Hand-over after the visit to the land-survey contractor

They map farms, forests and power lines, and lose half a day looking for a strip long enough for their present aircraft. They want a fixed-wing survey drone that takes off and lands vertically. We expect to build 60 a year.

What they need:
- Four hours in the air on one sortie, with at least 4 minutes of hover in total for take-off and landing.
- Take-off mass of 25 kg, for their operating class.
- Their own camera, looking straight down: 0.6 kg, body 100 x 74 x 43 mm, four M3 threads on 76 x 56 mm, lens 61 mm across and 37 mm long. Later cameras on the same threads may weigh 2 kg.
- Take-off from a clearing 5 m across.
- Landing on stubble 60 mm high, with only the landing gear touching it.
- Transport in a van with 2.1 m of load length. Wings and tail must come off and go on by hand, without tools.
- Dry weather, up to 40 °C.
- One jammed control surface must not take the others with it, and the controls must outlive the loss of their normal electrical supply.

The crew will lift and carry it by whatever is in reach, so no sharp edges there.

Our side: a light-aircraft and drone workshop with machining, sheet metal, welding, woodworking, plastics forming and moulding, printing, rubber cutting and electronics assembly. The usual foundries, moulders, extruders, platers and component dealers are within reach. We do not laminate composites.

---

**What the numbers ask for**

The budget is 22 kg dry plus 3 kg of fuel. Adding up pieces and cables, I estimate 28.2 kg with the 0.6 kg camera, so 29.6 kg with a 2 kg one. I size everything for 29.5 kg, or 289 N; the last 0.1 kg moves no result by 1%. The load cases are hover, one rotor alone at full thrust, a 3 g gust and a 3 g landing.

**1. Petrol for distance, batteries for hover**

At a lift-to-drag ratio of 10 and 22 m/s, cruise takes 29 N x 22 m/s / 0.6 = 1.06 kW, or 4.2 kWh in four hours. Batteries at 200 Wh/kg would weigh 21 kg, so an all-electric aircraft loses. A 4 l tank holds 3 kg of petrol, which allows 0.7 kg/kWh. A 35 cc two-stroke drives a pusher propeller.

Tilting rotors would save motors, but put a hinge and a drive in the lift path. I keep four fixed lift rotors, which stop in cruise.

**2. Rotors of 660 mm**

Each carries 72 N. Ideal power is 4 x 672 W = 2.7 kW; with half lost it is 5.4 kW, or 121 A at 44.4 V. Using 80% of 12 Ah gives 4.8 minutes. Rotors of 500 mm would draw 160 A, last 3.6 minutes and exceed the 150 A fuse.

Full thrust is 105 N at 3.5 N m, so hover needs 72 x 3.5 / 105 = 2.4 N m of the motor's rated 2.7.

**3. Keeping the tail out of the rotors**

The motors hang under two booms, 575 mm from the centre line. The tail is a V whose panels rise 25° and pass more than 100 mm above the rear discs. A flat tail at the same root height would leave about 50 mm.

**4. Balance with an engine at the back**

The three batteries, 4.1 kg, lie in the nose. In the wing bay they would move the balance point about 90 mm aft, from x = 762 to 852, behind the estimated neutral point at 800. The tank is centred at x = 760, so burning fuel hardly shifts it.

**5. Wings that plug on**

Each wing slides over a tube joiner and an incidence pin, and one M5 hand screw locks it. Electrical plugs mate in the same movement; their sockets float in rubber, so tube and pin take the load. The tail panels use the same scheme with M4.

At 3 g a wing carries 434 N:
- Spar, 37 x 0.9 mm, just outside the joiner: 248 N m / 899 mm³ = 276 MPa.
- Joiner, 2 mm wall, at its hand-screw hole: about 270 MPa nominal.

6061 yields near 275 MPa, so both are 7075-T6.

One rotor at full thrust twists the wing by 105 N x 0.60 m = 63 N m. Two aluminium ribs at the boom lead this into the spar. A root arm passes it to the pin, 93 mm behind, as about 680 N. The 30 x 1 mm boom sees 105 x 0.538 = 56 N m at its front saddle, or 88 MPa.

**6. A skin without laminates**

Injection moulds for 1.6 m shells make no sense at 60 a year, and printing would add joints. I form polycarbonate: 1.5 mm for the fuselage, 1 mm for wings and tail. The fuselage splits on its centre plane, and back and belly fall away by 3° as draft. Strips inside the seams turn butt joints into laps.

Thin polycarbonate is soft, so plywood frames and ribs, spruce stringers and webs support it. Inboard of the aileron, no flat of the wing skin is wider than 52 mm.

**7. Control surfaces**

Tape hinges run along the upper skins. At 30 m/s, with a moment coefficient of 0.5, a ruddervator asks 0.5 x 550 Pa x 0.068 m² x 0.097 m = 1.8 N m; an aileron asks 1.6. The links give about 1:1 at worst, and the servos stall at 3.2 N m. They are rated at 1 N m for lasting loads, so such peaks must stay short. A fifth servo works the throttle.

**8. Legs that bend before they break**

Two 5 mm legs carry tubular skids. At 3 g a front foot takes about 270 N. It stands 212 mm outside the leg's screws and, if it slides freely, splays by about 80 mm more: 79 N m / 187.5 mm³ = 420 MPa. That again needs 7075. The lowest other points, the pusher's tip and the belly aerial, stand 170 mm above ground; I estimate 33 mm of sinking with a friction of 0.3 under the skids, and nearly 60 mm if they slide freely.

**9. Separate supplies**

Each servo has its own 7.4 V, 5 A converter. A 194 Wh pack feeds the controls; at 39 W and 90% use it lasts 4.5 hours. A converter on the lift batteries stands by for it.

**Making it**

- Shells, wing and tail skins and seam strips: vacuum-formed, then trimmed. They need draft and rounded corners.
- Frames, ribs and webs: laser-cut plywood, with tabs, tenons and notches that locate them.
- Boom ribs, plates and horns: laser-cut aluminium.
- Legs: laser-cut and rolled to wide radii, with edges broken for carrying hands.
- Spars, wing joiner, booms and skids: sawn tube. The joiner is ground 0.15 mm under size to enter the raw spar.
- Saddles and motor mounts: machined from 6061.
- Trailing-edge beads: 3 mm polycarbonate rod, slit lengthwise with a 1 mm saw.
- Hatches, payload tray, radome and tail roots: printed.
- Bought: motors, controllers, propellers, engine, servos, batteries, tank, connectors, radio and sensors.

**Leads and hoses**

Lift current runs in 16 mm² wire through fuse and arming plug to a power board, then in one pair per controller through wing and boom. Bushes carry leads through the sealed tank bulkhead. Fuel, vent and filling hoses stay aft of it; the pitot and static hoses, which carry only air, run ahead of it.

**Assembly and service**

1. Bond frames, floor and strips into a skeleton. Strap in the tank, and lay leads and hoses while it is open.
2. Close the shells round it, then add the firewall.
3. Fit legs, skids, engine and tail roots.
4. Fit radio, fuse and autopilot through the top hatch, then batteries and payload through the belly.
5. Plug on tail and wings, clamp on the booms, and fit propellers last.

Batteries go in before tail and wings and come out after them. This keeps the balance point no further aft than an estimated x = 979; the skids end at 1,060. Batteries charge in place.

**Check against the brief**

- Four hours: to be tested; fuel use decides it.
- Hover, 4 minutes: 4.8 calculated, 4.6 in the thinner air at 40 °C, to be tested.
- 25 kg: missed. The estimate is 28.2 kg, the price of polycarbonate and aluminium without laminates. Before release at least 3.2 kg must go, or 4.6 kg with the 2 kg camera: shells, skins and tubes have to come from a laminator in carbon fibre, with glass fibre round the aerials, and mass and balance be worked out anew. That will cost more. These parts weigh about 8 kg, and 4.6 kg is over half of it: for the 2 kg camera the lift batteries and the petrol must shrink too, as a lighter aircraft allows.
- Camera: met. Its plate has holes on 76 x 56 mm and a 64 mm opening for the 61 mm lens. A 2 kg one sinks its four 16 N/mm buffers by 0.3 mm, or 0.9 mm at 3 g, of the 8.8 mm between lens and window.
- 5 m clearing: met in size, 3.64 m across the tip lights. That leaves 0.68 m on each side for drift, which has to be tested in wind, with the nose-up limit below.
- Stubble, 60 mm: not shown with a pusher blade hanging down. The lift rotors lean 3° forward, so in still air it lands 3° nose-up. To brake its drift it may nose up 2° more; near the ground the autopilot has to be set to allow no more than these 5°. The blade's tip, 0.79 m behind the skids, then comes down by 69 mm, and 170 - 69 - 33 = 68 mm are left at 3 g where the ground grips the skids. Legs 70 mm shorter would leave 26 mm even at 3°. Skids that slid freely would leave only 170 - 69 - 60 = 41 mm, which is 19 mm short. So the legs must become longer or stiffer, or a stop must hold the pusher's blades level for landing; then the sinking is to be tested on stubble, rear feet first.
- Van, 2.1 m: met in length. The fuselage is 1.87 m. A wing with its boom is 1.83 m, blades turned along the boom, but 1.72 m across, which has to be tried in their van. If it doesn't go in, the booms need hand clamps in place of screws.
- No tools: met for wings and tail. The booms are screwed on, so they travel on the wings.
- 40 °C: to be tested. With one servo jammed in 45 °C air I estimate 115 °C at its converter's chip and 128 °C at the diode, of 150 allowed.
- Jammed surface, lost supply: provided for by separate converters and the standby feed; the change-over is to be tested. All five servos stalled for good is not covered.
- Sharp edges: not met yet. The legs' edges are broken by 0.3 mm, but the saddles, their caps, the motor mounts, the control horns, the throttle bracket, the propellers' clamping plates, the engine plate and the belly plate are drawn with square ones. Those must be broken too, and the propellers' thin edges need covers for carrying. The control surfaces end in 0.5 mm film, so a round 3 mm bead is bonded along their trailing edges; its 3 to 5 g behind each hinge call for a flutter check before release.
- 60 a year: not shown. It takes no hard moulds, but the hours of forming, printing and bonding for more than one aircraft a week have to be worked out, and the laminator asked for his rate.

The lighter build called for above is not in the model yet: it still has the polycarbonate skins, aluminium tubes, and full-size lift batteries and tank.

Weak spots: I am unsure of the lower wing skins under full rotor thrust and of the back seam strip under engine thrust. A proof load on the first airframe must settle both, and the joiner's holes. Unpowered ailerons droop. A skid that catches while the aircraft drifts sideways bends its legs further; landing tests must show how far.

design.py (build123d, millimetres) builds the pieces and their assembly, and ends with product, the parts list, where each made piece names the folder of its shop programs. Its other words: bodies: what moves as one, the first standing still; joins: how the copies of a body hold; joints: a tree, each at 0 in the pose drawn; loops: pins that close a linkage; cables: drawn only; order: each copy with the way it comes from, and how far; show: about six seconds of the product at work; yearly: how many are made in a year; spec: the ratings, loads, sizes and flows of such a product; drives: what moves each axis; tools: tool points with their payload; balances: it walks, flies, swims or balances. Part 1 of 5:

FILE: design.py
"""Hybrid VTOL survey drone: four electric lift rotors, a petrol pusher and a V-tail. x runs aft from the nose, y to the right wing."""

import functools
import math
from bisect import bisect
from itertools import accumulate
from types import SimpleNamespace

from build123d import *


BOND, SEAM = 0.05, 0.08  # glue line, and what each trimmed edge of a shell leaves for it
COAT = 0.05  # paint and sheet tolerance on the outside of a shell
PAD, PAD_GAP = 1, 0.85  # sheet rubber, free and squeezed
PLY, THICK_PLY = 4, 6
CLEAR = {2.2: 2.5, 2.9: 3.2, 3: 3.4, 4: 4.5, 5: 5.5, 6: 6.6}  # clearance holes
PILOT = {2.2: 1.7, 2.9: 2.3}  # for tapping screws
PITCH = {3: 0.5, 4: 0.7, 5: 0.8, 6: 1}
WASHER = {3: (9, 0.8), 4: (12, 1), 6: (18, 1.6)}  # ISO 7093, under heads that bear on plywood
TEE_HOLE, BIG_TEE_HOLE = 4.3, 6.8  # for tee nuts M3 and M5

# Fuselage
WALL = 1.5
CROWN = 3  # back and belly fall away from the centre seam, as draft
HALF_WIDTH, BELLY, BACK = 95, 241, 454
TAIL_HALF_WIDTH, TAIL_BELLY, TAIL_END = 58, 334, 1609
HULL = [  # x, half width, belly, back, upper and lower corner radius
    (0, 11, 286, 326, 9, 9),
    (4, 25, 273, 340, 21, 19),
    (18, 43, 259, 360, 35, 28),
    (58, 67, 247, 389, 46, 30),
    (110, 82, 243, 413, 48, 28),
    (170, 90, BELLY, 431, 44, 25),
    (260, 94, BELLY, 448, 34, 22),
    (380, HALF_WIDTH, BELLY, BACK, 26, 22),
    (1000, HALF_WIDTH, BELLY, BACK, 26, 22),
    (1115, HALF_WIDTH, 255, BACK, 26, 22),
    (1220, 88, 286, BACK, 26, 22),
    (1340, 71, 319, BACK, 25, 18),
    (1440, TAIL_HALF_WIDTH, TAIL_BELLY, BACK, 24, 14),
    (TAIL_END, TAIL_HALF_WIDTH, TAIL_BELLY, BACK, 24, 14),
]
HULL_LOFTS = [(0, 7, 26), (7, 8, 1), (8, 12, 14), (12, 13, 1)]  # first row, last row, spans
NOTCH_WIDTH, NOTCH_R = 16, 4
NOTCHES = {  # openings on the seam: from x, to x, half width, 1 in the back or -1 in the belly
    "pitot": (146, 190, 5, 1),
    "aerial": (286, 344, 30, 1),
    "hatch": (402, 628, 50, 1),
    "tank": (648, 802, 50, 1),
    "payload": (200, 454, 69, -1),
    "ignition": (1454, 1580, 34, -1),
}
SCALLOPS_X, SCALLOP_Z, SCALLOP_D = (255, 400), 243, 36  # finger notches beside the payload tray
SEAM_WIDTH, SEAM_THICK = 24, 1  # strips inside the seam, which both halves lap
SEAM_STRIPS = {"nose": (0, 144), "back": (804, 1605), "belly": (463, 1440)}
DRAINS_X, DRAIN_Y, DRAIN_D = (652, 868, 896), 18, 8  # they drain and air the tank bay
STATIC_PORT, STATIC_D = (604, 311), 6
AERIAL_SCREWS = [(1043, 382), (1061, 361), (1083, 382), (1101, 361)]  # x, z on the left wall
BELLY_AERIAL_AT, BELLY_AERIAL_D, BELLY_AERIAL_Z = (1112, -30), (20, 28, 25), (205, 186, 100)  # stem, skirt and rod, and where each ends
COVER_X, COVER_HALF, COVER_RISE, COVER_WALL = (392, 820), 64, 7, 1.1
COVER_DOME = [(398, 0), (404, 0.5), (414, 0.85), (430, 1), (780, 1), (794, 0.7), (804, 0)]  # x, share of the rise
COVER_SCREW, COVER_VENT = (812, 58), (440, 6, 44)  # x and y; x, width and length
BAND_X, STRAP_WIDTH, STRAP_THICK = 472, 20, 1.2
RADOME = Pos(315, 0, 456) * Rot(0, -2.5, 0)
RADOME_SIZE, RADOME_ROOF = (74, 92), 8
PITOT_X, PITOT_Z, PITOT_D = (12, 141, 166), 429, 6  # tip, front of its fairing, end
BELLY_PLATE_X, BELLY_PLATE_HIGH, BELLY_PLATE_THICK = (1448, 1588), 29, 1
BELLY_SCREWS_X, BELLY_SCREWS_Z = (1473, 1571), 357
BATTEN_WIDTH = 14

# Frames and floors
FLOOR_Z, FLOOR_HALF, FLOOR_NOSE_HALF = 266, 75, 66
FLOOR_TOP = FLOOR_Z + THICK_PLY
STOP_X, BATTERY_FRAME_X, NOSE_FRAME_X, BAY_FRAME_X, TANK_FRAME_X, WING_FRAME_X, LEG_FRAME_X, CONE_FRAME_X, TAIL_FRAME_X = 36, 96, 194, 458, 636, 880, 1128, 1330, 1526
BAY_HALF, BAY_X = 58, (250, 454)
BEARER_HIGH, BEARER_TENON, DOUBLER_THICK = 30, 14, 3  # bearers take the legs' push from the floor to the frames
BEARERS = {"front": (BAY_FRAME_X, TANK_FRAME_X, 70), "rear": (WING_FRAME_X, LEG_FRAME_X, 60)}  # the two frames, and y
TAB, TAB_Y = 24, 24

# Equipment. All three batteries lie in the nose, to balance engine and tail.
LIFT_PACK, SYSTEM_PACK, PACK_END = (190, 53, 74), (130, 106, 32), 232
PACK_STRAPS_X, STRAP_LAP, PULL_LOOP = (125, 215), 80, (10, 30, 20)  # a loop's reach, width and height on the pack
PACKS_Z, PACKS_HIGH = FLOOR_TOP + STRAP_THICK, LIFT_PACK[2] + SYSTEM_PACK[2]
PACKS_GAP, WEDGE, WEDGE_RAMP = 4.8, (19, 40, 6), (12, 5)  # room in the frames for straps and swelling, which foam wedges on the packs take up
LIFT_PLUG, SYSTEM_PLUG, CAMERA_PLUG = (24, 10, 0, 54), (12, 8, 26, 16), (8, 6)  # a plug's diameter and depth, and its y and height on the pack
PACK_PAD, PACK_PAD_AT, RETAINER_Z = (40, 16, 3), (40, 315), (259, 394)  # the retaining strap draws the batteries against three pads, squeezed by a third
TANK, TANK_X, TANK_STRAPS_X, TANK_R = (230, 164, 116), 760, (700, 830), 18
TANK_CAP_X, FILLER_AT, FILLER_D = 778, (1085, 399), 14  # the filler is on a flat of the right wall
PILOT_BOARD, PILOT_HOLES, PILOT_X, PILOT_LIFT = (116, 96), (106, 86), 544, 8
POWER_BOARD, POWER_HOLES, POWER_Z, POWER_LIFT = (140, 84), (130, 74), 348, 6
BOARD_THICK = 1.6
PILOT_SOCKETS = {  # where each lead meets the autopilot board
    "right tail": (52, 32), "right wing": (52, 16), "throttle": (52, 0), "left wing": (52, -16), "left tail": (52, -32),
    "ignition": (42, 43), "right lift": (30, 44), "head": (20, 44), "level": (10, 44), "sense": (-1, 44), "standby": (-14, 42), "supply": (-40, 42),
    "left lift": (30, -44), "compass": (18, -44), "range": (5, -44), "radio": (-8, -43), "camera": (-22, -43), "airspeed": (-54, -12), "satellite": (-54, 12),
}
POWER_PADS = {"plus": (-30, -28), "minus": (44, -32), "right front": (-48, 32), "right rear": (-20, 32), "left rear": (20, 32), "left front": (48, 32), "sense": (65, -24), "standby": (64, -11)}
SWITCH_AT, ARMING_AT, CHARGE_AT = (510, 384), (555, 352), (420, 400)  # x and z on the right wall
SWITCH_D, SWITCH_BUSH, SWITCH_LEVER, SWITCH_CASE = 12, 12, (6, 17.5), (29, 19, 20)  # a full-size toggle with a bush M12 x 1
SWITCH_TAB, SWITCH_TABS_X, SWITCH_POLES = (0.8, 6.3, 8), (-9.5, 0), 10.5  # 6.3 blade terminals, in and out, in a row for each pole
WALL_SOCKET_D, WALL_SOCKET_DEEP, FILLER_DEEP = 25, 14, 16  # threaded barrels of the arming and charging sockets and of the filler
PANEL_NUTS = {SWITCH_D: (1, 14, 2), FILLER_D: (1, 17, 2.5), WALL_SOCKET_D: (1.5, 30, 3.5)}  # thread: pitch, flats, height
RADIO_AT, FUSE_AT, AIRSPEED_AT = (0, 321), (10, 404), (-52, 404)  # y and z on the bay frame
RADIO_HOLES, FUSE_HOLES = (56, 28), (-22, 22)
COMPASS_Z, PITOT_HOSE_Z = 437, 424  # the compass is on the leg frame, far from the lift current and the ignition
RANGER_AT, VENT_AT, BUSH_D, SMALL_BUSH_D, LOOM_BUSH_D = (616, 28), (940, -24), 13, 8, 20
POWER_BUSH_AT, LOOM_BUSH_AT = (62, 411), (30, 428)  # y and z on the tank frame
AERIAL_THREAD = (11.1, 0.91)  # TNC, 7/16-28
IGNITION, IGNITION_X, IGNITION_HOLES, LEAD_HOLE, GROMMET_D = (60, 40, 24), 1488, 44, (1568, -10), 16
TRAY_X, TRAY_HALF, TRAY_Z, TRAY_SCREWS = (201, 453), 68, 239, (228, 124)
RAIL = (250, 8, 8)
CAMERA_X, CAMERA_Z, CAMERA_DAMPERS, CAMERA_SCREWS, CAMERA_PLATE = 360, 288, (96, 84), (76, 56), 2.5
ENGINE_BUFFER, CAMERA_BUFFER, BOARD_BUFFER = (20, 2, 6), (15, 1.5, 4), (PILOT_LIFT, 1, 3)  # diameter and height, plate, thread

# Wing. A flank is a chain of arcs from the leading edge: radius, then the heading that it turns to; a straight has its length instead.
WING = Pos(617, 0, 406) * Rot(0, 2, 0)
CHORD, EDGE, SKIN = 345, 1.1, 1.0
ROOT_Y, TAPER_Y, LAND_Y, SKIN_END_Y, TIP_Y = 112, 1725, 1786, 1798, 1800
WING_FLANKS = {1: [(8, 52), (40, 26), (130, 12), (340, 0), (400, -9.6)], -1: [(8, 26), (38, 10), (235, -2.6)]}
TIP_FLANKS = {1: [(4, 35), (35, 13), (240, 5.5), (740, 0), (780, -4.8)], -1: [(4, 15), (40, 3), (600, -0.9)]}
SHOULDER_CHORD, SHOULDER_EDGE, SHOULDER_Y = 363, 3.5, ROOT_Y - 0.2
SHOULDER_BLEND = [(80, 7.5), (93, 6), (96.5, 2.8), (101, 1), (SHOULDER_Y - 1, 0), (SHOULDER_Y, -1)]  # y, and how far it stands out from the wing's section
SPAR, SPAR_D, SPAR_WALL = (112, 11.7), 37, 0.9
JOINER_D, JOINER_WALL, JOINER_REACH = 35, 2, 300
PIN, PIN_D, PIN_REACH = (205, 8.5), 10, 24
POWER_PLUG, SIGNAL_PLUG = (52, 7, 22), (162, 9.5, 16)  # x, z, diameter
PLUG_GAP, PLUG_COLLAR = 0.5, 1.5  # sockets stand back from the joint and float in rubber, so that tube and pin take the load
LATCH_Y, WING_SHOULDER, TAIL_SHOULDER = 160, 9.5, 14.5  # the hand screw's place, and the heights of the hand screws' heads
RIBS_Y, OUTER_RIBS_Y, BOOM_RIB_Y = (262, 405, 880), (1320, 1490), 27
RIB_HOLE, RIB_SLOT, TENON = (161, 10.3, 24), (48, 6, 44, 22), 10  # for the leads; ribs are tenoned into the webs
BOOM_RIB_X, BOOM_RIB_THICK, ROOT_ARM_X, ROOT_ARM_THICK = 66, 5, (88, 219), 6
STRINGER, UPPER_STRINGERS_X, LOWER_STRINGERS_X = (3, 8), (84, 138, 184), (92, 138, 184)
LEADING_STRIP_X, LEADING_STRIP_THICK, AFT_WEB_X, TRAILING_STRIP_X = 15, 0.8, (284, 287), (327, 341)
AILERON_Y, HINGE_X, HINGE_GAP, END_GAP = (1170, 1650), 235, 1, 2
WEB_THICK, TAIL_WEB_THICK = 3, THICK_PLY  # the tail's web is its outer spar
TIP_PLATE_THICK, TIP_SCREWS_X = 12, (40, 135, 210, 280)
LIGHT_AT, LIGHT_SIZE, LIGHT_SCREWS = (112, 3), (96, 24, 22), 66

# Tail; its flank is in hundredths of the chord
TAIL = Pos(1368, 84, 424) * Rot(25, 0, 0)
TAIL_SPAN, TAIL_CHORDS, TAIL_SWEEP, TAIL_HINGE = 700, (376, 203), 219, 0.67
TAIL_FLANK = [(1.6, 45), (8, 18), (38, 0), (34, 0), (70, -5.9)]
TAIL_TUBE_X, TAIL_TUBE_D, TAIL_TUBE_WALL, SLEEVE_D, SLEEVE_WALL, SLEEVE_LENGTH = 172, 16, 1.5, 18, 0.9, 220
TAIL_PIN, TAIL_PIN_D, TAIL_PIN_LENGTH, TAIL_LATCH_S = (80, 3), 8, 36, 24  # the pin is off the chord, so that a panel fits its own side only
TAIL_PLUG = (125, 0, 10)  # x, z, diameter
TAIL_RIBS = [(0, THICK_PLY), (SLEEVE_LENGTH - THICK_PLY, THICK_PLY), (460, PLY), (TAIL_SPAN - PLY, PLY)]  # place along the panel, thickness
VEE_THICK, VEE_ARM, VEE_BORE, VEE_SCREWS_Z = 20, 48, 34, (-9, 15)
TAIL_ROOT_WALL = 1.8

# Control surfaces and their links
SURFACE_SKIN, SURFACE_WALL, SURFACE_R, SURFACE_RIB = 0.5, 0.8, 2.8, 3
STRIP_THICK, STRIP_R = 0.5, 2
BEAD_D, BEAD_SLOT = 3, 1  # a slit rod rounds each trailing edge, for the hands that carry it
ARM, THROTTLE_ARM, SERVO_HIGH = 30, 15, 12
BALL_HALF, HORN_THICK, LINK_LENGTH = 4.5, 3, 20
SERVO_CASE, SERVO_AXIS, SERVO_HOLES, SERVO_EARS, SERVO_BACK = (40.4, 20), 10.1, (49.5, 10), 54.5, 21.1  # standard servo
HATCH, HATCH_WINDOW, HATCH_SCREWS, HATCH_MIDDLE, HATCH_THICK, FRAME_THICK = (82, 70), (62, 50), (72, 60), (10, -25), 2, 3

# Booms and lift units
BOOM_Y = 575
BOOM = Pos(745, BOOM_Y, 364) * Rot(0, -3, 0)
BOOM_D, BOOM_WALL, MOTOR_REACH = 30, 1, 585
SADDLES_X, SADDLE_THICK, SADDLE_HALF, SADDLE_SCREW_Y, SADDLE_SPLIT = (80, 215), 14, 27, 21, 0.5
HARDPOINT, HARDPOINT_PLAY = (14, 64, 10), 0.2  # its notches have this play beside the glue lines, for the scatter of bar and cut
CAP_SPLIT, CAP_BOTTOM, BOOM_PIN = 1.6, -11, (3, 36)  # a pin across the boom lies in a groove of the front saddle, and sets the motors upright
BOOM_SOCKET_AT, BOOM_SOCKET_D, BOOM_OUTLET, BOOM_HOLES_X = (75, 505), 22, (22, 29), (5, 40)  # the leads enter the boom from inboard, on its neutral axis
MOUNT_D, COLLAR_D, COLLAR_X, SOCKET_DEPTH, MOUNT_END = 38, 35, (-91, -46), 40, 32
PADDLE_Z, MOUNT_BORE, MOUNT_BORE_END, CROSS_BOLTS_X = (-12, 3), 20, -28, (-84, -58)
MOTOR_D, MOTOR_HIGH, MOTOR_STACK, MOTOR_PCD, PROP_PCD = 87, 32, 17, 30, 20
ESC_X, ESC_WIDTH, ESC_Z, ESC_FEET = (-42, 58), 46, (15, 27, 35), [(x, y) for x in (-30, 24) for y in (-14, 14)]
PROP_D, PROP_HUB, PROP_PLATE = 660, (36, 10), (30, 3)
PROP_BLADE = [(12, 22, 8, 0), (36, 30, 7, 10), (66, 52, 6, 21), (105, 60, 5, 18), (170, 52, 4, 11), (240, 39, 2.8, 8), (300, 26, 1.8, 6.5), (PROP_D / 2, 11, 1, 6)]  # radius, chord, thickness, angle
PROP_ANGLES = (55, -25, -3, 9)  # as parked: right front, right rear, left front, left rear

# Engine
ENGINE = Pos(1640, 0, 367)
ENGINE_PLATE, ENGINE_PLATE_THICK, ENGINE_SQUARE, STANDOFF = (96, -40, 66), 5, 60, (10, 55)
BUFFERS = [(y, z) for y in (-36, 36) for z in (-15, 45)]
HUB_X, HUB_PCD, PUSHER_HUB, PUSHER_PLATE, PUSHER_ANGLE = (160, 198), 29, (46, 18), (42, 4), -44
PUSHER_BLADE = [(16, 26, 15, 0), (42, 32, 12, 24), (75, 42, 9, 28), (120, 46, 6.5, 19), (180, 39, 4.5, 13), (235, 26, 2.8, 10), (267, 9, 1.2, 9)]
THROTTLE_AT, THROTTLE_ROD, THROTTLE_RANGE = (28, 19), 50, 37.5
BRACKET_THICK, BRACKET_SIZE, BRACKET_SCREWS = 3, (69, 29, 27), [(13, 43), (13, 57)]
FUEL_HOLE, SENSOR_HOLE, THROTTLE_HOLE = (35, 379), (-14, 358), (-16, 419)  # y, z
SNUBBER_AT, SNUBBER, SNUBBER_WASHER = (-35, 379), (8, 28), (20, 1.5)  # a bolt through the engine plate, clear of it, holds the engine if its buffers tear
TIE_D = 8  # two ties bolt the firewall to the tail joiner

# Landing gear
LEGS_X, LEG_TOP, LEG_THICK, LEG_WIDTHS = (556, 1042), 240, 5, (56, 26)
LEG_FLAT, LEG_RADII, LEG_ANGLE, LEG_END_Z, LEG_SCREWS = 75, (60, 40), 55, -67, (36, 90)
SKID_X, SKID_Y, SKID_Z, SKID_D, SKID_WALL = (444, 1060), 257, -57.5, 25, 1.5
STAND = Pos(0, 0, 70)  # all heights are drawn from a level 70 above the ground; this sets the whole aircraft on its skids
LEG_PLATE, LEG_SPACER = (56, 110, 6), 20
LEG_BREAK = 0.3  # the cut edges are broken, for the hands that carry it by its legs

LOW = (Align.CENTER, Align.CENTER, Align.MIN)
HIGH = (Align.CENTER, Align.CENTER, Align.MAX)
X, Y, Z = Vector(1, 0, 0), Vector(0, 1, 0), Vector(0, 0, 1)


def sin(a):
    return math.sin(math.radians(a))


def cos(a):
    return math.cos(math.radians(a))


def tan(a):
    return math.tan(math.radians(a))


def grid(size, middle=(0, 0)):
    return [(middle[0] + i * size[0] / 2, middle[1] + j * size[1] / 2) for i in (-1, 1) for j in (-1, 1)]


def ring(d, start=45):
    return [(d / 2 * cos(start + 90 * k), d / 2 * sin(start + 90 * k)) for k in range(4)]


def point(frame, *at):
    return (frame * Pos(Vector(*at))).position


def way(frame, *to):
    return point(frame, *to) - frame.position


def pose(origin, z, x=None):
    return Location(Plane(Vector(origin), x_dir=x, z_dir=z))


def left(frame):
    """The place on the left side that mirrors a place on the right."""
    flip = lambda v: Vector(v.X, -v.Y, v.Z)
    return pose(flip(frame.position), flip(way(frame, Z)), flip(way(frame, X)))


def both(*frames):
    return [*frames, *map(left, frames)]


def chain(*runs):
    """A closed wire of runs: three points are an arc, two a line, one a corner; lines bridge the gaps."""
    runs, edges = [[Vector(p) for p in run] for run in runs], []
    for run, after in zip(runs, runs[1:] + runs[:1]):
        if len(run) > 1:
            edges.append(Edge.make_three_point_arc(*run) if len(run) == 3 else Edge.make_line(*run))
        if (after[0] - run[-1]).length > 1e-6:
            edges.append(Edge.make_line(run[-1], after[0]))
    return Wire(edges)


def block(x, y, z):
    return Solid.make_box(x[1] - x[0], y[1] - y[0], z[1] - z[0], Plane((x[0], y[0], z[0])))


def bar(start, along, d, length):
    return Solid.make_cylinder(d / 2, length, Plane(Vector(start), z_dir=along))


def mirrored(part):
    return mirror(part, about=Plane.XZ)


# Fuselage form

HULL_STEPS = [math.hypot(b[0] - a[0], 2 * max(abs(v - u) for u, v in zip(a[1:4], b[1:4]))) for a, b in zip(HULL, HULL[1:])]
HULL_RUN = [0, *accumulate(HULL_STEPS)]
HULL_RATES = [[(v - u) / h for u, v in zip(a, b)] for a, b, h in zip(HULL, HULL[1:], HULL_STEPS)]
HULL_SLOPES = [HULL_RATES[0], *([2 * p * q / (p + q) if p * q > 0 else 0 for p, q in zip(a, b)] for a, b in zip(HULL_RATES, HULL_RATES[1:])), HULL_RATES[-1]]


def hull_row(s, wall=0.0):
    """The row at run s along smooth curves through the rows, wall inside the outer face."""
    k = min(max(bisect(HULL_RUN, s) - 1, 0), len(HULL_STEPS) - 1)
    h = HULL_STEPS[k]
    t = (s - HULL_RUN[k]) / h
    ends = list(zip(HULL[k], HULL[k + 1], HULL_SLOPES[k], HULL_SLOPES[k + 1]))
    row = [(1 + 2 * t) * (1 - t) ** 2 * a + t * (1 - t) ** 2 * h * p + t * t * (3 - 2 * t) * b + t * t * (t - 1) * h * q for a, b, p, q in ends]
    rate = [6 * t * (1 - t) * (b - a) / h + (1 - t) * (1 - 3 * t) * p + t * (3 * t - 2) * q for a, b, p, q in ends]
    shift = wall * max(0, 1 - row[0] / 60) ** 2
    inner = [row[i] + rate[i] / rate[0] * shift + side * wall * math.hypot(1, rate[i] / rate[0]) for i, side in ((1, -1), (2, 1), (3, -1))]
    return (row[0] + shift, *inner, row[4] - wall, row[5] - wall)


def hull_at(x, wall=0.0):
    low, high = 0, HULL_RUN[-1]
    for _ in range(40):
        middle = (low + high) / 2
        low, high = (middle, high) if hull_row(middle, wall)[0] < x else (low, middle)
    return hull_row(low, wall)


def hull_wire(row, seam=None):
    """A section: whole, or its right half from y = seam."""
    x, half, belly, back, upper, lower = row
    top, bottom = back - (half - upper) * tan(CROWN) - upper / cos(CROWN), belly + (half - lower) * tan(CROWN) + lower / cos(CROWN)
    corner = lambda r, z, angles: [(x, half - r + r * cos(a), z + r * sin(a)) for a in angles]
    turn, y = 90 - CROWN, seam or 0
    side = [corner(upper, top, (turn, turn / 2, 0)), corner(lower, bottom, (0, -turn / 2, -turn))]
    other = [[(p[0], -p[1], p[2]) for p in run[::-1]] for run in side[::-1]] if seam is None else []
    return chain([(x, y, back - y * tan(CROWN))], *side, [(x, y, belly + y * tan(CROWN))], *other)


@functools.cache
def hull_loft(k, wall=0.0, seam=None, past=0):
    first, last, spans = HULL_LOFTS[k]
    rows = [hull_row(HULL_RUN[first] + (HULL_RUN[last] - HULL_RUN[first]) * i / spans, wall) for i in range(spans + 1)]
    if last == len(HULL) - 1:
        rows[-1] = (rows[-1][0] + past, *rows[-1][1:])
    return Solid.make_loft([hull_wire(row, seam) for row in rows], ruled=spans == 1)


@functools.cache
def hull_half(wall, seam, past=0):
    """The right half of the fuselage with its wing shoulder, as a solid."""
    lofts = [hull_loft(k, wall, seam, past) for k in range(len(HULL_LOFTS))]
    blend = [(y - wall * lean, out - wall) for (y, out), lean in zip(SHOULDER_BLEND, (0, 0.4, 0.6, 0.25))] + [(SHOULDER_Y - wall, -wall)] if wall else SHOULDER_BLEND
    shoulder = Solid.make_loft([shoulder_wire(y, -out) for y, out in blend], ruled=True).moved(WING)
    return lofts[0].fuse(*lofts[1:], shoulder)


def notch_line(name):
    """Ends of the middle line of an opening, in x and z, and its half width."""
    x0, x1, half, side = NOTCHES[name]
    return [(x, hull_at(x, WALL / 2)[3 if side > 0 else 2] - side * half / 2 * tan(CROWN)) for x in (x0 + NOTCH_WIDTH / 2, x1 - NOTCH_WIDTH / 2)], half


def roof(y):
    return BACK - abs(y) * tan(CROWN)


# Aerofoils


def flank(arcs, k, chord, edge, wall, end):
    """One side of a section, wall inside its face, as runs of (x, height) from the nose to x = end."""
    x, z, heading, runs = 0, 0, 90, []
    for size, to in arcs:
        r = size * k
        if to == heading:
            runs.append([(x + s * cos(to) + wall * sin(to), z + s * sin(to) - wall * cos(to)) for s in (0, r)])
            x, z = x + r * cos(to), z + r * sin(to)
            continue
        cx, cz = x + r * sin(heading), z - r * cos(heading)
        runs.append([(cx - (r - wall) * sin(a), cz + (r - wall) * cos(a)) for a in (heading, (heading + to) / 2, to)])
        x, z, heading = cx - r * sin(to), cz + r * cos(to), to
    start, slope = runs[-1][-1], (edge - z) / (chord - x)
    return runs + [[start, (end, start[1] + (end - start[0]) * slope)]]


def wing_flank(y, side, wall=0.0, end=CHORD):
    arcs = (WING_FLANKS if y <= TAPER_Y else TIP_FLANKS)[side]
    return [[(x, y, side * z) for x, z in run] for run in flank(arcs, 1, CHORD, EDGE, wall, end)]


def tail_chord(s):
    """Leading edge and chord at s along a tail panel."""
    return TAIL_SWEEP * s / TAIL_SPAN, TAIL_CHORDS[0] + (TAIL_CHORDS[1] - TAIL_CHORDS[0]) * s / TAIL_SPAN


def tail_hinge_x(s):
    nose, chord = tail_chord(s)
    return nose + TAIL_HINGE * chord


def tail_flank(s, side, wall, end):
    nose, chord = tail_chord(s)
    return [[(nose + x, s, side * z) for x, z in run] for run in flank(TAIL_FLANK, chord / 100, chord, 0, wall, end - nose)]


def foil_wire(upper, lower):
    return chain(*upper, *(run[::-1] for run in lower[::-1]))


def half_wire(runs, base):
    """One flank closed at the height base."""
    (x0, y, _), (x1, _, _) = runs[0][0], runs[-1][-1]
    return chain(*runs, [(x1, y, base)], [(x0, y, base)])


def shoulder_wire(y, inside, end=None):
    """The shoulder's section: with its round trailing edge, or cut off at x = end."""
    upper, lower = ([[(x, y, side * z) for x, z in run] for run in flank(WING_FLANKS[side], 1, SHOULDER_CHORD, SHOULDER_EDGE, inside, end or SHOULDER_CHORD)] for side in (1, -1))
    edge = [] if end else [[upper[-1][-1], (SHOULDER_CHORD + 0.9 * (SHOULDER_EDGE - inside), y, 0), lower[-1][-1]]]
    return foil_wire(upper + edge, lower)


def wing_body(side, wall=0.0, past=0, skirt=0):
    stations = (ROOT_Y - past, TAPER_Y, LAND_Y, SKIN_END_Y + past)
    return Solid.make_loft([half_wire(wing_flank(y, side, wall, CHORD + past), -side * skirt) for y in stations], ruled=True)


def tail_body(side, wall=0.0, past=0, skirt=0):
    """One side of a tail panel, run out past its root."""
    return Solid.make_loft([half_wire(tail_flank(s, side, wall, tail_hinge_x(s) + 2 * past + 2), -side * skirt) for s in (-100 - past, TAIL_SPAN + past)], ruled=True)


def wing_face(x, y, side, wall=0.0):
    """A place on the wing's face, with z out of it."""
    edge = next(e for e in half_wire(wing_flank(y, side, wall), -side).edges() if e.bounding_box().min.X < x < e.bounding_box().max.X and side * e.center().Z > 0)
    low, high = (0, 1) if (edge @ 0).X < (edge @ 1).X else (1, 0)
    for _ in range(30):
        middle = (low + high) / 2
        low, high = (middle, high) if (edge @ middle).X < x else (low, middle)
    along = (edge % low) * math.copysign(1, (edge % low).X)
    return pose(edge @ low, along.cross(Y) * side, along)


def tail_flat(side):
    """The flat middle of a tail skin, with z into the panel."""
    (a, b), (c, _) = (map(Vector, tail_flank(s, side, 0, tail_hinge_x(s))[3]) for s in (0, TAIL_SPAN))
    return pose(a, (b - a).cross(c - a) * -side, X)


# Control surfaces and their four-bar links


def control(panel, root, tip, slope, floor, **sizes):
    """A surface hinged from root to tip on a panel's upper skin; floor is the flat lower skin, with z into the panel. Places are in the panel's frame."""
    c = SimpleNamespace(panel=panel, **sizes)
    hinge, aft = (tip - root).normalized(), Vector(cos(slope), 0, -sin(slope))
    up, inward = aft.cross(hinge).normalized(), way(floor, Z)
    middle = root + (tip - root) * c.station
    c.top = pose(middle, up, hinge.cross(up))  # on the hinge line at the horn, y along it
    c.drooped = c.top * Rot(0, c.droop, 0)
    c.skew = c.top.inverse() * pose(middle, up, aft)
    c.surface = c.drooped * c.skew  # x along the airflow
    c.ends = [point((c.top * c.skew).inverse(), p) for p in (root, tip)]
    level = (inward - hinge * inward.dot(hinge)).normalized()
    c.link = pose(middle + hinge * (BALL_HALF + HORN_THICK / 2), level, hinge.cross(level))  # the plane of the rod
    rise = (SERVO_HIGH - (point(c.link, -c.ahead, 0, 0) - floor.position).dot(inward)) / level.dot(inward)
    c.pivot = Vector(-c.ahead, 0, rise)
    c.hatch = pose(point(c.link, c.pivot) - inward * SERVO_HIGH, inward, way(c.link, X))
    c.servo = c.link * pose(c.pivot - Y * SERVO_BACK, Y, -X)
    eye = lambda angle: point(c.link.inverse() * c.top * Rot(0, angle, 0), c.eye[0], BALL_HALF + HORN_THICK / 2, c.eye[1])
    crank = lambda angle: c.pivot + Vector(sin(angle), 0, -cos(angle)) * ARM
    c.rod = (eye(0) - crank(c.neutral)).length

    def arm_angle(angle):
        to = eye(angle) - c.pivot
        return math.degrees(math.atan2(to.X, -to.Z) - math.acos((ARM**2 + to.length**2 - c.rod**2) / (2 * ARM * to.length)))

    c.balls = [point(c.link, p) for p in (crank(arm_angle(c.droop)), eye(c.droop))]
    c.axis = hinge
    c.arm = pose(c.servo.position, hinge, c.balls[0] - point(c.link, c.pivot))
    c.range = [-c.up - c.droop, c.down - c.droop]
    c.servo_range = [round(arm_angle(c.droop) - arm_angle(a), 1) for a in (-c.up + 0.2, c.down - 0.2)]
    return c


def wing_hinge(y):
    return Vector(wing_flank(y, 1, end=HINGE_X)[-1][-1])


def tail_hinge(s):
    return Vector(tail_flank(s, 1, 0, tail_hinge_x(s))[-1][-1])


WING_SLOPE = math.degrees(math.atan2(wing_hinge(0).Z - EDGE, CHORD - HINGE_X))
TAIL_SLOPE = math.degrees(math.atan2(tail_hinge(0).Z, TAIL_CHORDS[0] - tail_hinge_x(0)))
WING_FLOOR = wing_face(HINGE_X, 0, -1) * Rot(180, 0, 0)
AILERON = control(WING, *map(wing_hinge, AILERON_Y), WING_SLOPE, WING_FLOOR, station=0.5, chords=[(CHORD - HINGE_X) / cos(WING_SLOPE)] * 2,
                  wedge=12.2, lean=45, droop=30, up=25, down=32, ahead=62, neutral=6, horn_x=36, eye=(24, -40), strip=(50, 25))
RUDDER = control(TAIL, tail_hinge(0), tail_hinge(TAIL_SPAN), TAIL_SLOPE, tail_flat(-1), station=0.46, chords=[(1 - TAIL_HINGE) * c / cos(TAIL_SLOPE) for c in TAIL_CHORDS],
                 wedge=11.6, lean=36, droop=12, up=25, down=25, ahead=112, neutral=7, horn_x=48, eye=(46, -40), strip=(20, 20))


def surface_edges(c, y):
    """Nose and trailing edge of a surface at y."""
    t = (y - c.ends[0].Y) / (c.ends[1].Y - c.ends[0].Y)
    hinge = c.ends[0].X + (c.ends[1].X - c.ends[0].X) * t
    return hinge + HINGE_GAP, hinge + c.chords[0] + (c.chords[1] - c.chords[0]) * t


def wedge_wire(c, nose, tail, y, inside, top, blunt=0):
    """The section of a surface's shell, inside its outer face by so much and cut off at the height top."""
    lean, rise = Vector(sin(c.lean), 0, -cos(c.lean)), Vector(cos(c.wedge), 0, sin(c.wedge))
    a, b = Vector(nose + inside / cos(c.lean), y, -SURFACE_SKIN), Vector(tail - inside / sin(c.wedge), y, -SURFACE_SKIN)
    keel = a + lean * ((b.X - a.X) * sin(c.wedge) / cos(c.lean - c.wedge))
    r, half = SURFACE_R - inside, (90 + c.lean - c.wedge) / 2
    arc = [keel - lean * (r / tan(half)), keel + (rise - lean).normalized() * (r / sin(half) - r), keel + rise * (r / tan(half))]
    end = b + rise * ((top - blunt - b.Z) / rise.Z)
    return chain([a + lean * ((top - a.Z) / lean.Z)], arc, [end], [end + Z * blunt])


def surface_body(c, inside=0.0, top=-SURFACE_SKIN - BOND, past=0):
    return Solid.make_loft([wedge_wire(c, *surface_edges(c, y), y, inside, top) for y in (c.ends[0].Y - past, c.ends[1].Y + past)], ruled=True)


def surface_floor(c):
    """The lower face of a surface where the horn comes through, with z inward and x square to the hinge."""
    a, b = (Vector(surface_edges(c, e.Y)[1], e.Y, -SURFACE_SKIN) for e in c.ends)
    inward = Vector(cos(c.wedge), 0, sin(c.wedge)).cross(b - a).normalized()
    above = point(c.skew.inverse(), c.horn_x, 0, 0)
    return pose(above - Z * ((above - a).dot(inward) / inward.Z), inward, way(c.skew.inverse(), Y).cross(inward))


# Places that several pieces share

SPAR_AT, PIN_AT = (point(WING, x, 0, z) for x, z in (SPAR, PIN))
SHOULDER_RIB_Y = SHOULDER_Y - WALL - BOND - THICK_PLY / 2
ROOT_RIB_Y = ROOT_Y + THICK_PLY / 2
SOCKET_SEAT = ROOT_Y - SHOULDER_RIB_Y + THICK_PLY / 2  # from a joint's face to the back of a socket's seat
BAY_RIBS_Y = (AILERON_Y[0] - END_GAP - PLY / 2, AILERON_Y[1] + END_GAP + PLY / 2)
BOOM_RIBS_Y, ROOT_ARM_Y = (BOOM_Y - BOOM_RIB_Y, BOOM_Y + BOOM_RIB_Y), ROOT_Y + THICK_PLY + BOND + ROOT_ARM_THICK / 2
INNER_SPAN, AILERON_SPAN = (ROOT_Y + THICK_PLY + BOND, BAY_RIBS_Y[0] - PLY / 2 - BOND), (BAY_RIBS_Y[0] + PLY / 2 + BOND, BAY_RIBS_Y[1] - PLY / 2 - BOND)
STRINGER_START, SPAR_END = ROOT_ARM_Y + ROOT_ARM_THICK / 2 + BOND, BAY_RIBS_Y[1] + PLY / 2
STRINGER_SPANS = {"long": (STRINGER_START, SPAR_END), "inner": (STRINGER_START, OUTER_RIBS_Y[0] + PLY / 2), "outer": (OUTER_RIBS_Y[1] - PLY / 2, SPAR_END)}  # the servo's hatch parts the last one
STRINGER_SEATS = [wing_face(x, 0, side) * Rot(180, 0, 0) * Pos(0, 0, SKIN + BOND) for side, xs in ((1, UPPER_STRINGERS_X), (-1, LOWER_STRINGERS_X)) for x in xs]
TIP_PLATE_Y = TIP_Y - TIP_PLATE_THICK / 2
TIP_SCREWS = [wing_face(x, TIP_PLATE_Y, 1) for x in TIP_SCREWS_X]
HARDPOINTS = [wing_face(x, BOOM_Y, -1) * Rot(180, 0, 0) * Pos(0, 0, SKIN + BOND) for x in SADDLES_X]
SADDLES = [BOOM * Pos(point(BOOM.inverse() * WING * h, 0, 0, 0).X, 0, 0) for h in HARDPOINTS]
SADDLE_TOPS = [s.inverse() * WING * h * Pos(0, 0, -SKIN - BOND - PAD_GAP) for s, h in zip(SADDLES, HARDPOINTS)]
BOOM_PIN_X = point(BOOM.inverse() * SADDLES[0], 0, 0, 0).X
BOOM_SOCKET = wing_face(*BOOM_SOCKET_AT, -1)
BOOM_HALF = MOTOR_REACH + COLLAR_X[0] + SOCKET_DEPTH
PODS = both(BOOM * Pos(-MOTOR_REACH, 0, 0) * Rot(0, 0, 180), BOOM * Pos(MOTOR_REACH, 0, 0))  # x points out of the boom's end
MOTOR = Pos(0, 0, PADDLE_Z[0]) * Rot(180, 0, 0)
VEE_S = -TAIL.position.Y / way(TAIL, Y).Y  # where the two tail tubes' axes meet
VEE = Pos(point(TAIL, TAIL_TUBE_X, VEE_S, 0))
TAIL_TUBE_S = (VEE_S + VEE_ARM - VEE_BORE + 1, SLEEVE_LENGTH - 20)
THROTTLE_SERVO = pose((THROTTLE_AT[0], THROTTLE_AT[1] - SERVO_BACK, THROTTLE_ROD), Y, -X)
SERVO_EAR_HOLES = grid(SERVO_HOLES, (SERVO_AXIS - SERVO_CASE[0] / 2, 0))
HATCH_HOLES = grid(HATCH_SCREWS, HATCH_MIDDLE)
POWER = pose((TANK_FRAME_X - POWER_LIFT, 0, POWER_Z), -X, -Y)
PILOT_AT = Pos(PILOT_X, 0, FLOOR_TOP + PILOT_LIFT)
PANEL_HOLES = grid(RADIO_HOLES, RADIO_AT) + [(FUSE_AT[0] + y, FUSE_AT[1]) for y in FUSE_HOLES]
TIES_Z = [VEE.position.Z + z for z in VEE_SCREWS_Z]
COVER_SCREWS = [pose((COVER_SCREW[0], y, roof(y)), (0, math.copysign(sin(CROWN), y), cos(CROWN)), X) for y in (COVER_SCREW[1], -COVER_SCREW[1])]
LEG_HOLES = [p for x in LEGS_X for p in grid(LEG_SCREWS, (x, 0))]
TANK_NOTCH_Y = TANK[1] / 2 - TANK_R * (1 - tan(22.5)) - THICK_PLY  # the straps leave the tank at 45 degrees
TRAY_MIDDLE = sum(TRAY_X) / 2
BELLY_PLATE_Z = TAIL_BELLY - BOND


def side_holes(side):
    """Round holes in a fuselage wall: x, z, diameter."""
    holes = [(PIN_AT.X, PIN_AT.Z, PIN_D + 0.2)]
    holes += [(point(WING, x, 0, z).X, point(WING, x, 0, z).Z, d + 2) for x, z, d in (POWER_PLUG, SIGNAL_PLUG)]
    wall = (TAIL_HALF_WIDTH - WALL / 2 - TAIL.position.Y) / way(TAIL, Y).Y
    holes += [(point(TAIL, x, wall, 0).X, point(TAIL, x, wall, 0).Z, d) for x, d in ((TAIL_TUBE_X, 20), (TAIL_PLUG[0], 12))]
    holes += [(x, BELLY_SCREWS_Z, CLEAR[2.9]) for x in BELLY_SCREWS_X]
    if side < 0:
        return holes + [(*STATIC_PORT, STATIC_D), *((x, z, CLEAR[3]) for x, z in AERIAL_SCREWS)]
    return holes + [(*SWITCH_AT, SWITCH_D + 0.2), *((*at, d + 0.5) for at, d in ((ARMING_AT, WALL_SOCKET_D), (CHARGE_AT, WALL_SOCKET_D), (FILLER_AT, FILLER_D)))]


def belly_holes(side):
    """Holes in the belly for the leg spacers, the rangefinder, the tank's vent, the aerial and the drains: x, y, diameter."""
    holes = [(*at, 11) for at in LEG_HOLES] + [(*RANGER_AT, 22), (*VENT_AT, SMALL_BUSH_D), (*BELLY_AERIAL_AT, 22)] + [(x, side * DRAIN_Y, DRAIN_D) for x in DRAINS_X]
    return [(x, abs(y), d) for x, y, d in holes if side * y > 0]


# Fuselage


@functools.cache
def fuselage_blank():
    with BuildPart() as shell:
        add(hull_half(0, SEAM, -SEAM))
        add(hull_half(WALL, -1, 1), mode=Mode.SUBTRACT)
        for name in NOTCHES:
            (a, b), half = notch_line(name)
            with BuildPart(mode=Mode.PRIVATE) as notch:
                with BuildSketch(Plane.XZ.offset(5)):
                    SlotArc(Edge.make_line(a, b), NOTCH_WIDTH)
                extrude(amount=-half - 5)
                fillet(notch.faces().sort_by(Axis.Y)[-1].edges(), NOTCH_R)
            add(notch.part, mode=Mode.SUBTRACT)
        add([bar((x, 50, SCALLOP_Z), Y, SCALLOP_D, 60) for x in SCALLOPS_X], mode=Mode.SUBTRACT)
    return shell.part


def fuselage_half(side):
    holes = [bar((x, 45, z), Y, d, 80) for x, z, d in [(SPAR_AT.X, SPAR_AT.Z, JOINER_D + 1), *side_holes(side)]]
    holes += [bar((x, y, BELLY - 5), Z, d, 30) for x, y, d in belly_holes(side)]
    holes.append(bar(point(COVER_SCREWS[0], 0, 0, 2), -way(COVER_SCREWS[0], Z), CLEAR[3], 6))
    with BuildPart() as shell:
        add(fuselage_blank())
        add(holes, mode=Mode.SUBTRACT)
    return shell.part


def make_right_shell():
    return fuselage_half(1)


def make_left_shell():
    return mirrored(fuselage_half(-1))


SEAM_INSIDE = WALL + BOND + SEAM_THICK


def seam_strip(name, lofts, heights):
    with BuildPart() as strip:
        for k in lofts:
            band = block(SEAM_STRIPS[name], (-SEAM_WIDTH / 2, SEAM_WIDTH / 2), heights)
            add((hull_loft(k, WALL + BOND) & band) - hull_loft(k, SEAM_INSIDE))
    return strip.part


def make_nose_seam_strip():
    return seam_strip("nose", [0], (BELLY, BACK))


def make_back_seam_strip():
    with BuildPart() as strip:
        with BuildSketch(Plane.YZ.offset(SEAM_STRIPS["back"][0])):
            ridge = lambda wall: [(y, roof(y) - wall) for y in (-SEAM_WIDTH / 2, 0, SEAM_WIDTH / 2)]
            Polygon(*ridge(SEAM_INSIDE), *ridge(WALL + BOND)[::-1], align=None)
        extrude(amount=SEAM_STRIPS["back"][1] - SEAM_STRIPS["back"][0])
    return strip.part


def make_belly_seam_strip():
    return seam_strip("belly", [1, 2], (BELLY, TAIL_BELLY + 10))


def frame_face(x, thick=PLY, wall=WALL + 2 * BOND):
    """The largest section that a plate at x has room for, drawn at x = 0."""
    a, b = hull_at(x, wall), hull_at(x + thick, wall)
    return Face(hull_wire((0, min(a[1], b[1]), max(a[2], b[2]), min(a[3], b[3]), max(a[4], b[4]), max(a[5], b[5]))))


def frame(x, windows=(), slots=(), holes=(), thick=PLY, face=None, seams=()):
    """A cross frame. Windows (half width, bottom, top) have round corners, slots (y, z, width, height) square ones; seams are notches for the strips at the BACK and the BELLY."""
    middle = sum(hull_at(x)[2:4]) / 2
    with BuildPart() as plate:
        extrude(face or frame_face(x, thick), thick, dir=X)
        for z in seams:
            notch = block((0, thick), (-SEAM_WIDTH / 2 - 0.2, SEAM_WIDTH / 2 + 0.2), sorted((middle, z)))
            add(notch - Solid.extrude(frame_face(x, thick, SEAM_INSIDE + BOND), X * thick), mode=Mode.SUBTRACT)
        with BuildSketch(Plane.YZ):
            for half, bottom, top in windows:
                with Locations((0, (bottom + top) / 2)):
                    RectangleRounded(2 * half, top - bottom, min(14, (top - bottom) / 2 - 1))
            for y, z, width, height in slots:
                with Locations((y, z)):
                    Rectangle(width + 2 * BOND, height + 2 * BOND)
            for y, z, d in holes:
                with Locations((y, z)):
                    Circle(d / 2)
        extrude(amount=thick, mode=Mode.SUBTRACT)
    return plate.part


FLOOR_TABS = [(y, FLOOR_Z + THICK_PLY / 2, TAB, THICK_PLY) for y in (-TAB_Y, TAB_Y)]
FLOOR_SLOT = (0, FLOOR_Z + THICK_PLY / 2, 2 * FLOOR_HALF, THICK_PLY)


def tunnel(high):
    """Slots for the floor, and for strapped batteries of that height to slide through."""
    top = PACKS_Z + high + PACKS_GAP
    return [(0, (FLOOR_Z + top) / 2, 2 * (LIFT_PACK[1] + PACKS_GAP), top - FLOOR_Z), (0, FLOOR_Z + THICK_PLY / 2, 2 * FLOOR_NOSE_HALF, THICK_PLY)]


def mortises(name):
    return [(side * BEARERS[name][2], FLOOR_TOP + BEARER_HIGH / 2, PLY, BEARER_TENON) for side in (-1, 1)]


def make_battery_stop():
    """It wedges in the nose, where a fillet of glue holds it."""
    return frame(STOP_X, [(28, 292, 345)], FLOOR_TABS, face=frame_face(STOP_X, wall=WALL), seams=(BACK, BELLY))


def make_battery_frame():
    """The lift batteries pass through it, and the system battery stops on it."""
    return frame(BATTERY_FRAME_X, slots=tunnel(LIFT_PACK[2]), seams=(BACK, BELLY))


def make_nose_frame():
    return frame(NOSE_FRAME_X, slots=tunnel(PACKS_HIGH) + [(0, z, STRAP_WIDTH + 2, 3) for z in RETAINER_Z], holes=[(0, PITOT_HOSE_Z, 7)])


def make_bay_frame():
    """A driver reaches the power board's screws through its large window and the two holes under it."""
    access = [(side * POWER_HOLES[0] / 2, POWER_Z - POWER_HOLES[1] / 2, 10) for side in (-1, 1)]
    return frame(BAY_FRAME_X, [(74, 346, 392), (50, 418, 440)], [FLOOR_SLOT, *mortises("front")], [(y, z, CLEAR[3]) for y, z in PANEL_HOLES] + access)


def make_tank_frame():
    """The bulkhead between petrol and electrics. Its ears close the wing shoulders, and it is bedded in sealant all round."""
    nuts = [(y, z, TEE_HOLE) for y, z in grid(POWER_HOLES, (0, POWER_Z))]
    bushes = [(side * y, z, d) for (y, z), d in ((POWER_BUSH_AT, BUSH_D), (LOOM_BUSH_AT, LOOM_BUSH_D)) for side in (-1, 1)]
    ear = [(point(WING, wing_face(TANK_FRAME_X - WING.position.X - 1, 0, side, WALL + BOND - out).position).Z, y) for side in (1, -1) for y, out in shoulder_steps()[::side]]
    with BuildPart() as bulkhead:
        add(frame(TANK_FRAME_X, slots=[FLOOR_SLOT, *mortises("front")], holes=nuts + bushes, seams=[BELLY]))
        with BuildSketch(Plane.YZ):
            Polygon(*[(y, z) for z, y in ear[::-1]], align=None)
            mirror(about=Plane.YZ)
        extrude(amount=PLY)
    return bulkhead.part


def shoulder_steps():
    """The inside of a shoulder's blend, as far as its rib."""
    return [(y - WALL / 2, out) for y, out in SHOULDER_BLEND[1:4]] + [(SHOULDER_RIB_Y - THICK_PLY / 2 - BOND, 0)]


def make_wing_frame():
    return frame(WING_FRAME_X, [(71, 304, 439)], [FLOOR_SLOT, *mortises("rear")], seams=(BACK, BELLY))


def make_leg_frame():
    return frame(LEG_FRAME_X, [(73, 304, 424)], FLOOR_TABS + mortises("rear"), seams=(BACK, BELLY))


def make_cone_frame():
    return frame(CONE_FRAME_X, [(56, 334, 438)], seams=(BACK, BELLY))


def make_tail_frame():
    battens = [(side * (TAIL_HALF_WIDTH - WALL - THICK_PLY / 2), BELLY_SCREWS_Z, THICK_PLY + 0.4, BATTEN_WIDTH + 0.4) for side in (-1, 1)]
    return frame(TAIL_FRAME_X, [(40, 343, 366), (34, 418, 442)], battens, [(0, z, CLEAR[4]) for z in TIES_Z], seams=[BACK])


def firewall_holes(tie):
    bushes = [(*at, BUSH_D) for at in (FUEL_HOLE, SENSOR_HOLE, THROTTLE_HOLE)]
    return bushes + [(y, ENGINE.position.Z + z, CLEAR[6]) for y, z in BUFFERS] + [(0, z, tie) for z in TIES_Z] + [(*SNUBBER_AT, BIG_TEE_HOLE)]


def make_firewall():
    return frame(TAIL_END, holes=firewall_holes(CLEAR[4]), thick=THICK_PLY, face=frame_face(TAIL_END - 10, wall=0))


def make_firewall_doubler():
    return frame(TAIL_END - 10, holes=firewall_holes(TIE_D + 2 * BOND), thick=DOUBLER_THICK)

def make_floor():
    nose, front, rear = STOP_X + PLY + BOND, NOSE_FRAME_X + PLY + BOND, LEG_FRAME_X - BOND
    half = [(nose, 48), (BATTERY_FRAME_X - PLY, FLOOR_NOSE_HALF), (front, FLOOR_NOSE_HALF), (front, FLOOR_HALF), (rear, FLOOR_HALF)]
    with BuildPart() as floor:
        with BuildSketch():
            Polygon(*[(x, -y) for x, y in half], *half[::-1], align=None)
            with Locations(*[(x, y) for x in (nose, rear) for y in (-TAB_Y, TAB_Y)]):
                Rectangle(2 * PLY, TAB)
            for x0, x1, width in ((60, PACK_END + 2, 60), (*BAY_X, 2 * BAY_HALF), (660, 860, 90), (906, 996, 70)):
                with Locations(((x0 + x1) / 2, 0)):
                    RectangleRounded(x1 - x0, width, 4 if x0 == BAY_X[0] else 16, mode=Mode.SUBTRACT)
            with Locations(*[(x, side * (TANK_NOTCH_Y + 10)) for x in TANK_STRAPS_X for side in (-1, 1)]):
                Rectangle(STRAP_WIDTH + 0.4, 20, mode=Mode.SUBTRACT)
            for places, d in ((LEG_HOLES, 7), (grid(PILOT_HOLES, (PILOT_X, 0)), TEE_HOLE), ([RANGER_AT], 19), ([BELLY_AERIAL_AT], AERIAL_THREAD[0] + 0.2)):
                with Locations(*places):
                    Circle(d / 2, mode=Mode.SUBTRACT)
        extrude(amount=THICK_PLY)
    return floor.part


def bearer(name):
    """It stands on the floor over a leg, with a tenon in each of two frames."""
    start, end, _ = BEARERS[name]
    with BuildPart() as beam:
        with BuildSketch(Plane.XZ):
            with Locations(((start + end + PLY) / 2, BEARER_HIGH / 2)):
                Rectangle(end - start - PLY - 2 * BOND, BEARER_HIGH - 2 * BOND)
                Rectangle(end - start + PLY, BEARER_TENON)
        extrude(amount=PLY / 2, both=True)
    return beam.part


def make_front_bearer():
    return bearer("front")


def make_rear_bearer():
    return bearer("rear")


def batten(x0, x1, screws, d):
    with BuildPart() as strip:
        with BuildSketch():
            with Locations(((x0 + x1) / 2, 0)):
                Rectangle(x1 - x0, BATTEN_WIDTH)
            with Locations(*screws):
                Circle(d / 2, mode=Mode.SUBTRACT)
        extrude(amount=-THICK_PLY)
    return strip.part


def make_hatch_batten():
    return batten(TANK_FRAME_X + 10 - COVER_SCREW[0], 30, [(0, 0)], TEE_HOLE)


def make_belly_batten():
    return batten(BELLY_SCREWS_X[0] - 20, BELLY_SCREWS_X[1] + 20, [(x, 0) for x in BELLY_SCREWS_X], PILOT[2.9])


def cover_wire(x, share, lift, half=COVER_HALF, under=6):
    """A section of the long cover's dome, lift above its inner face."""
    z = lambda y: roof(y) + BOND + lift + (share * (COVER_RISE + abs(y) * tan(CROWN) / (1 + abs(y) / COVER_HALF)) + 0.2 * abs(y) / COVER_HALF) * (1 - (y / COVER_HALF) ** 2)
    return chain(*([(x, y, z(y)) for y in ys] for ys in ((-half, -half / 2, 0), (0, half / 2, half))), [(x, half, roof(half) - under)], [(x, -half, roof(half) - under)])


def cover_body(lift=0.0, past=0, under=6):
    rows = [(COVER_X[0] - past, 0), *COVER_DOME, (COVER_X[1] + past, 0)]
    return Solid.make_loft([cover_wire(x, share, lift, COVER_HALF + past, under) for x, share in rows], ruled=True)


def cover_vent():
    with BuildSketch() as slot:
        with Locations((COVER_VENT[0], 0)):
            SlotOverall(COVER_VENT[2], COVER_VENT[1], rotation=90)
    return slot.sketch.face()


def make_long_cover():
    with BuildPart() as cover:
        add(cover_body(COVER_WALL, under=3))
        add(cover_body(past=2), mode=Mode.SUBTRACT)
        with Locations(*COVER_SCREWS):
            Hole(CLEAR[3] / 2)
        extrude(cover_vent().moved(Pos(0, 0, BACK)), 2 * COVER_RISE, mode=Mode.SUBTRACT)
    return cover.part


def make_radome():
    with BuildPart() as cap:
        with BuildSketch():
            RectangleRounded(*RADOME_SIZE, 5)
        extrude(amount=-12)
        chamfer(cap.faces().sort_by(Axis.Z)[-1].edges(), 1.5)
        add(hull_loft(0).moved(RADOME.inverse() * Pos(0, 0, BOND)), mode=Mode.SUBTRACT)
        Box(47, 47, RADOME_ROOF, align=HIGH)  # seat of the aerial
    return cap.part


def make_pitot_fairing():
    def section(x, z):
        return chain([(x, -11, z), (x, 0, z + 11), (x, 11, z)], [(x, 11, -20)], [(x, -11, -20)])

    with BuildPart() as fairing:
        add(Solid.make_loft([section(0, 0), section(90, 10)], ruled=True))
        add(hull_loft(0).moved(Pos(-PITOT_X[1], 0, BOND - PITOT_Z)), mode=Mode.SUBTRACT)
        add([bar((0, 0, 0), X, PITOT_D + 0.2, 60), block((0, 60), (-2.2, 2.2), (-10, 0))], mode=Mode.SUBTRACT)
    return fairing.part


BELLY_PLATE_HALF, BELLY_PLATE_R = TAIL_HALF_WIDTH + BOND, 3


def make_belly_plate():
    half, t = BELLY_PLATE_HALF, BELLY_PLATE_THICK
    with BuildPart() as plate:
        with BuildSketch(Plane.YZ.offset(BELLY_PLATE_X[0])):
            with Locations((0, 30)):
                RectangleRounded(2 * (half + t), 60 + 2 * t, BELLY_PLATE_R + t)
                RectangleRounded(2 * half, 60, BELLY_PLATE_R, mode=Mode.SUBTRACT)
        extrude(amount=BELLY_PLATE_X[1] - BELLY_PLATE_X[0])
        split(bisect_by=Plane.XY.offset(BELLY_PLATE_HIGH), keep=Keep.BOTTOM)
        add([bar((x, -70, BELLY_SCREWS_Z - BELLY_PLATE_Z), Y, CLEAR[2.9], 140) for x in BELLY_SCREWS_X], mode=Mode.SUBTRACT)
        with Locations((IGNITION_X - IGNITION_HOLES / 2, 0), (IGNITION_X + IGNITION_HOLES / 2, 0)):
            Hole(CLEAR[3] / 2)
        with Locations(LEAD_HOLE):
            Hole(GROMMET_D / 2)
    return plate.part


def make_payload_rail():
    with BuildPart() as rail:
        Box(*RAIL, align=HIGH)
        with GridLocations(TRAY_SCREWS[0], 0, 2, 1):
            Hole(2)
    return rail.part
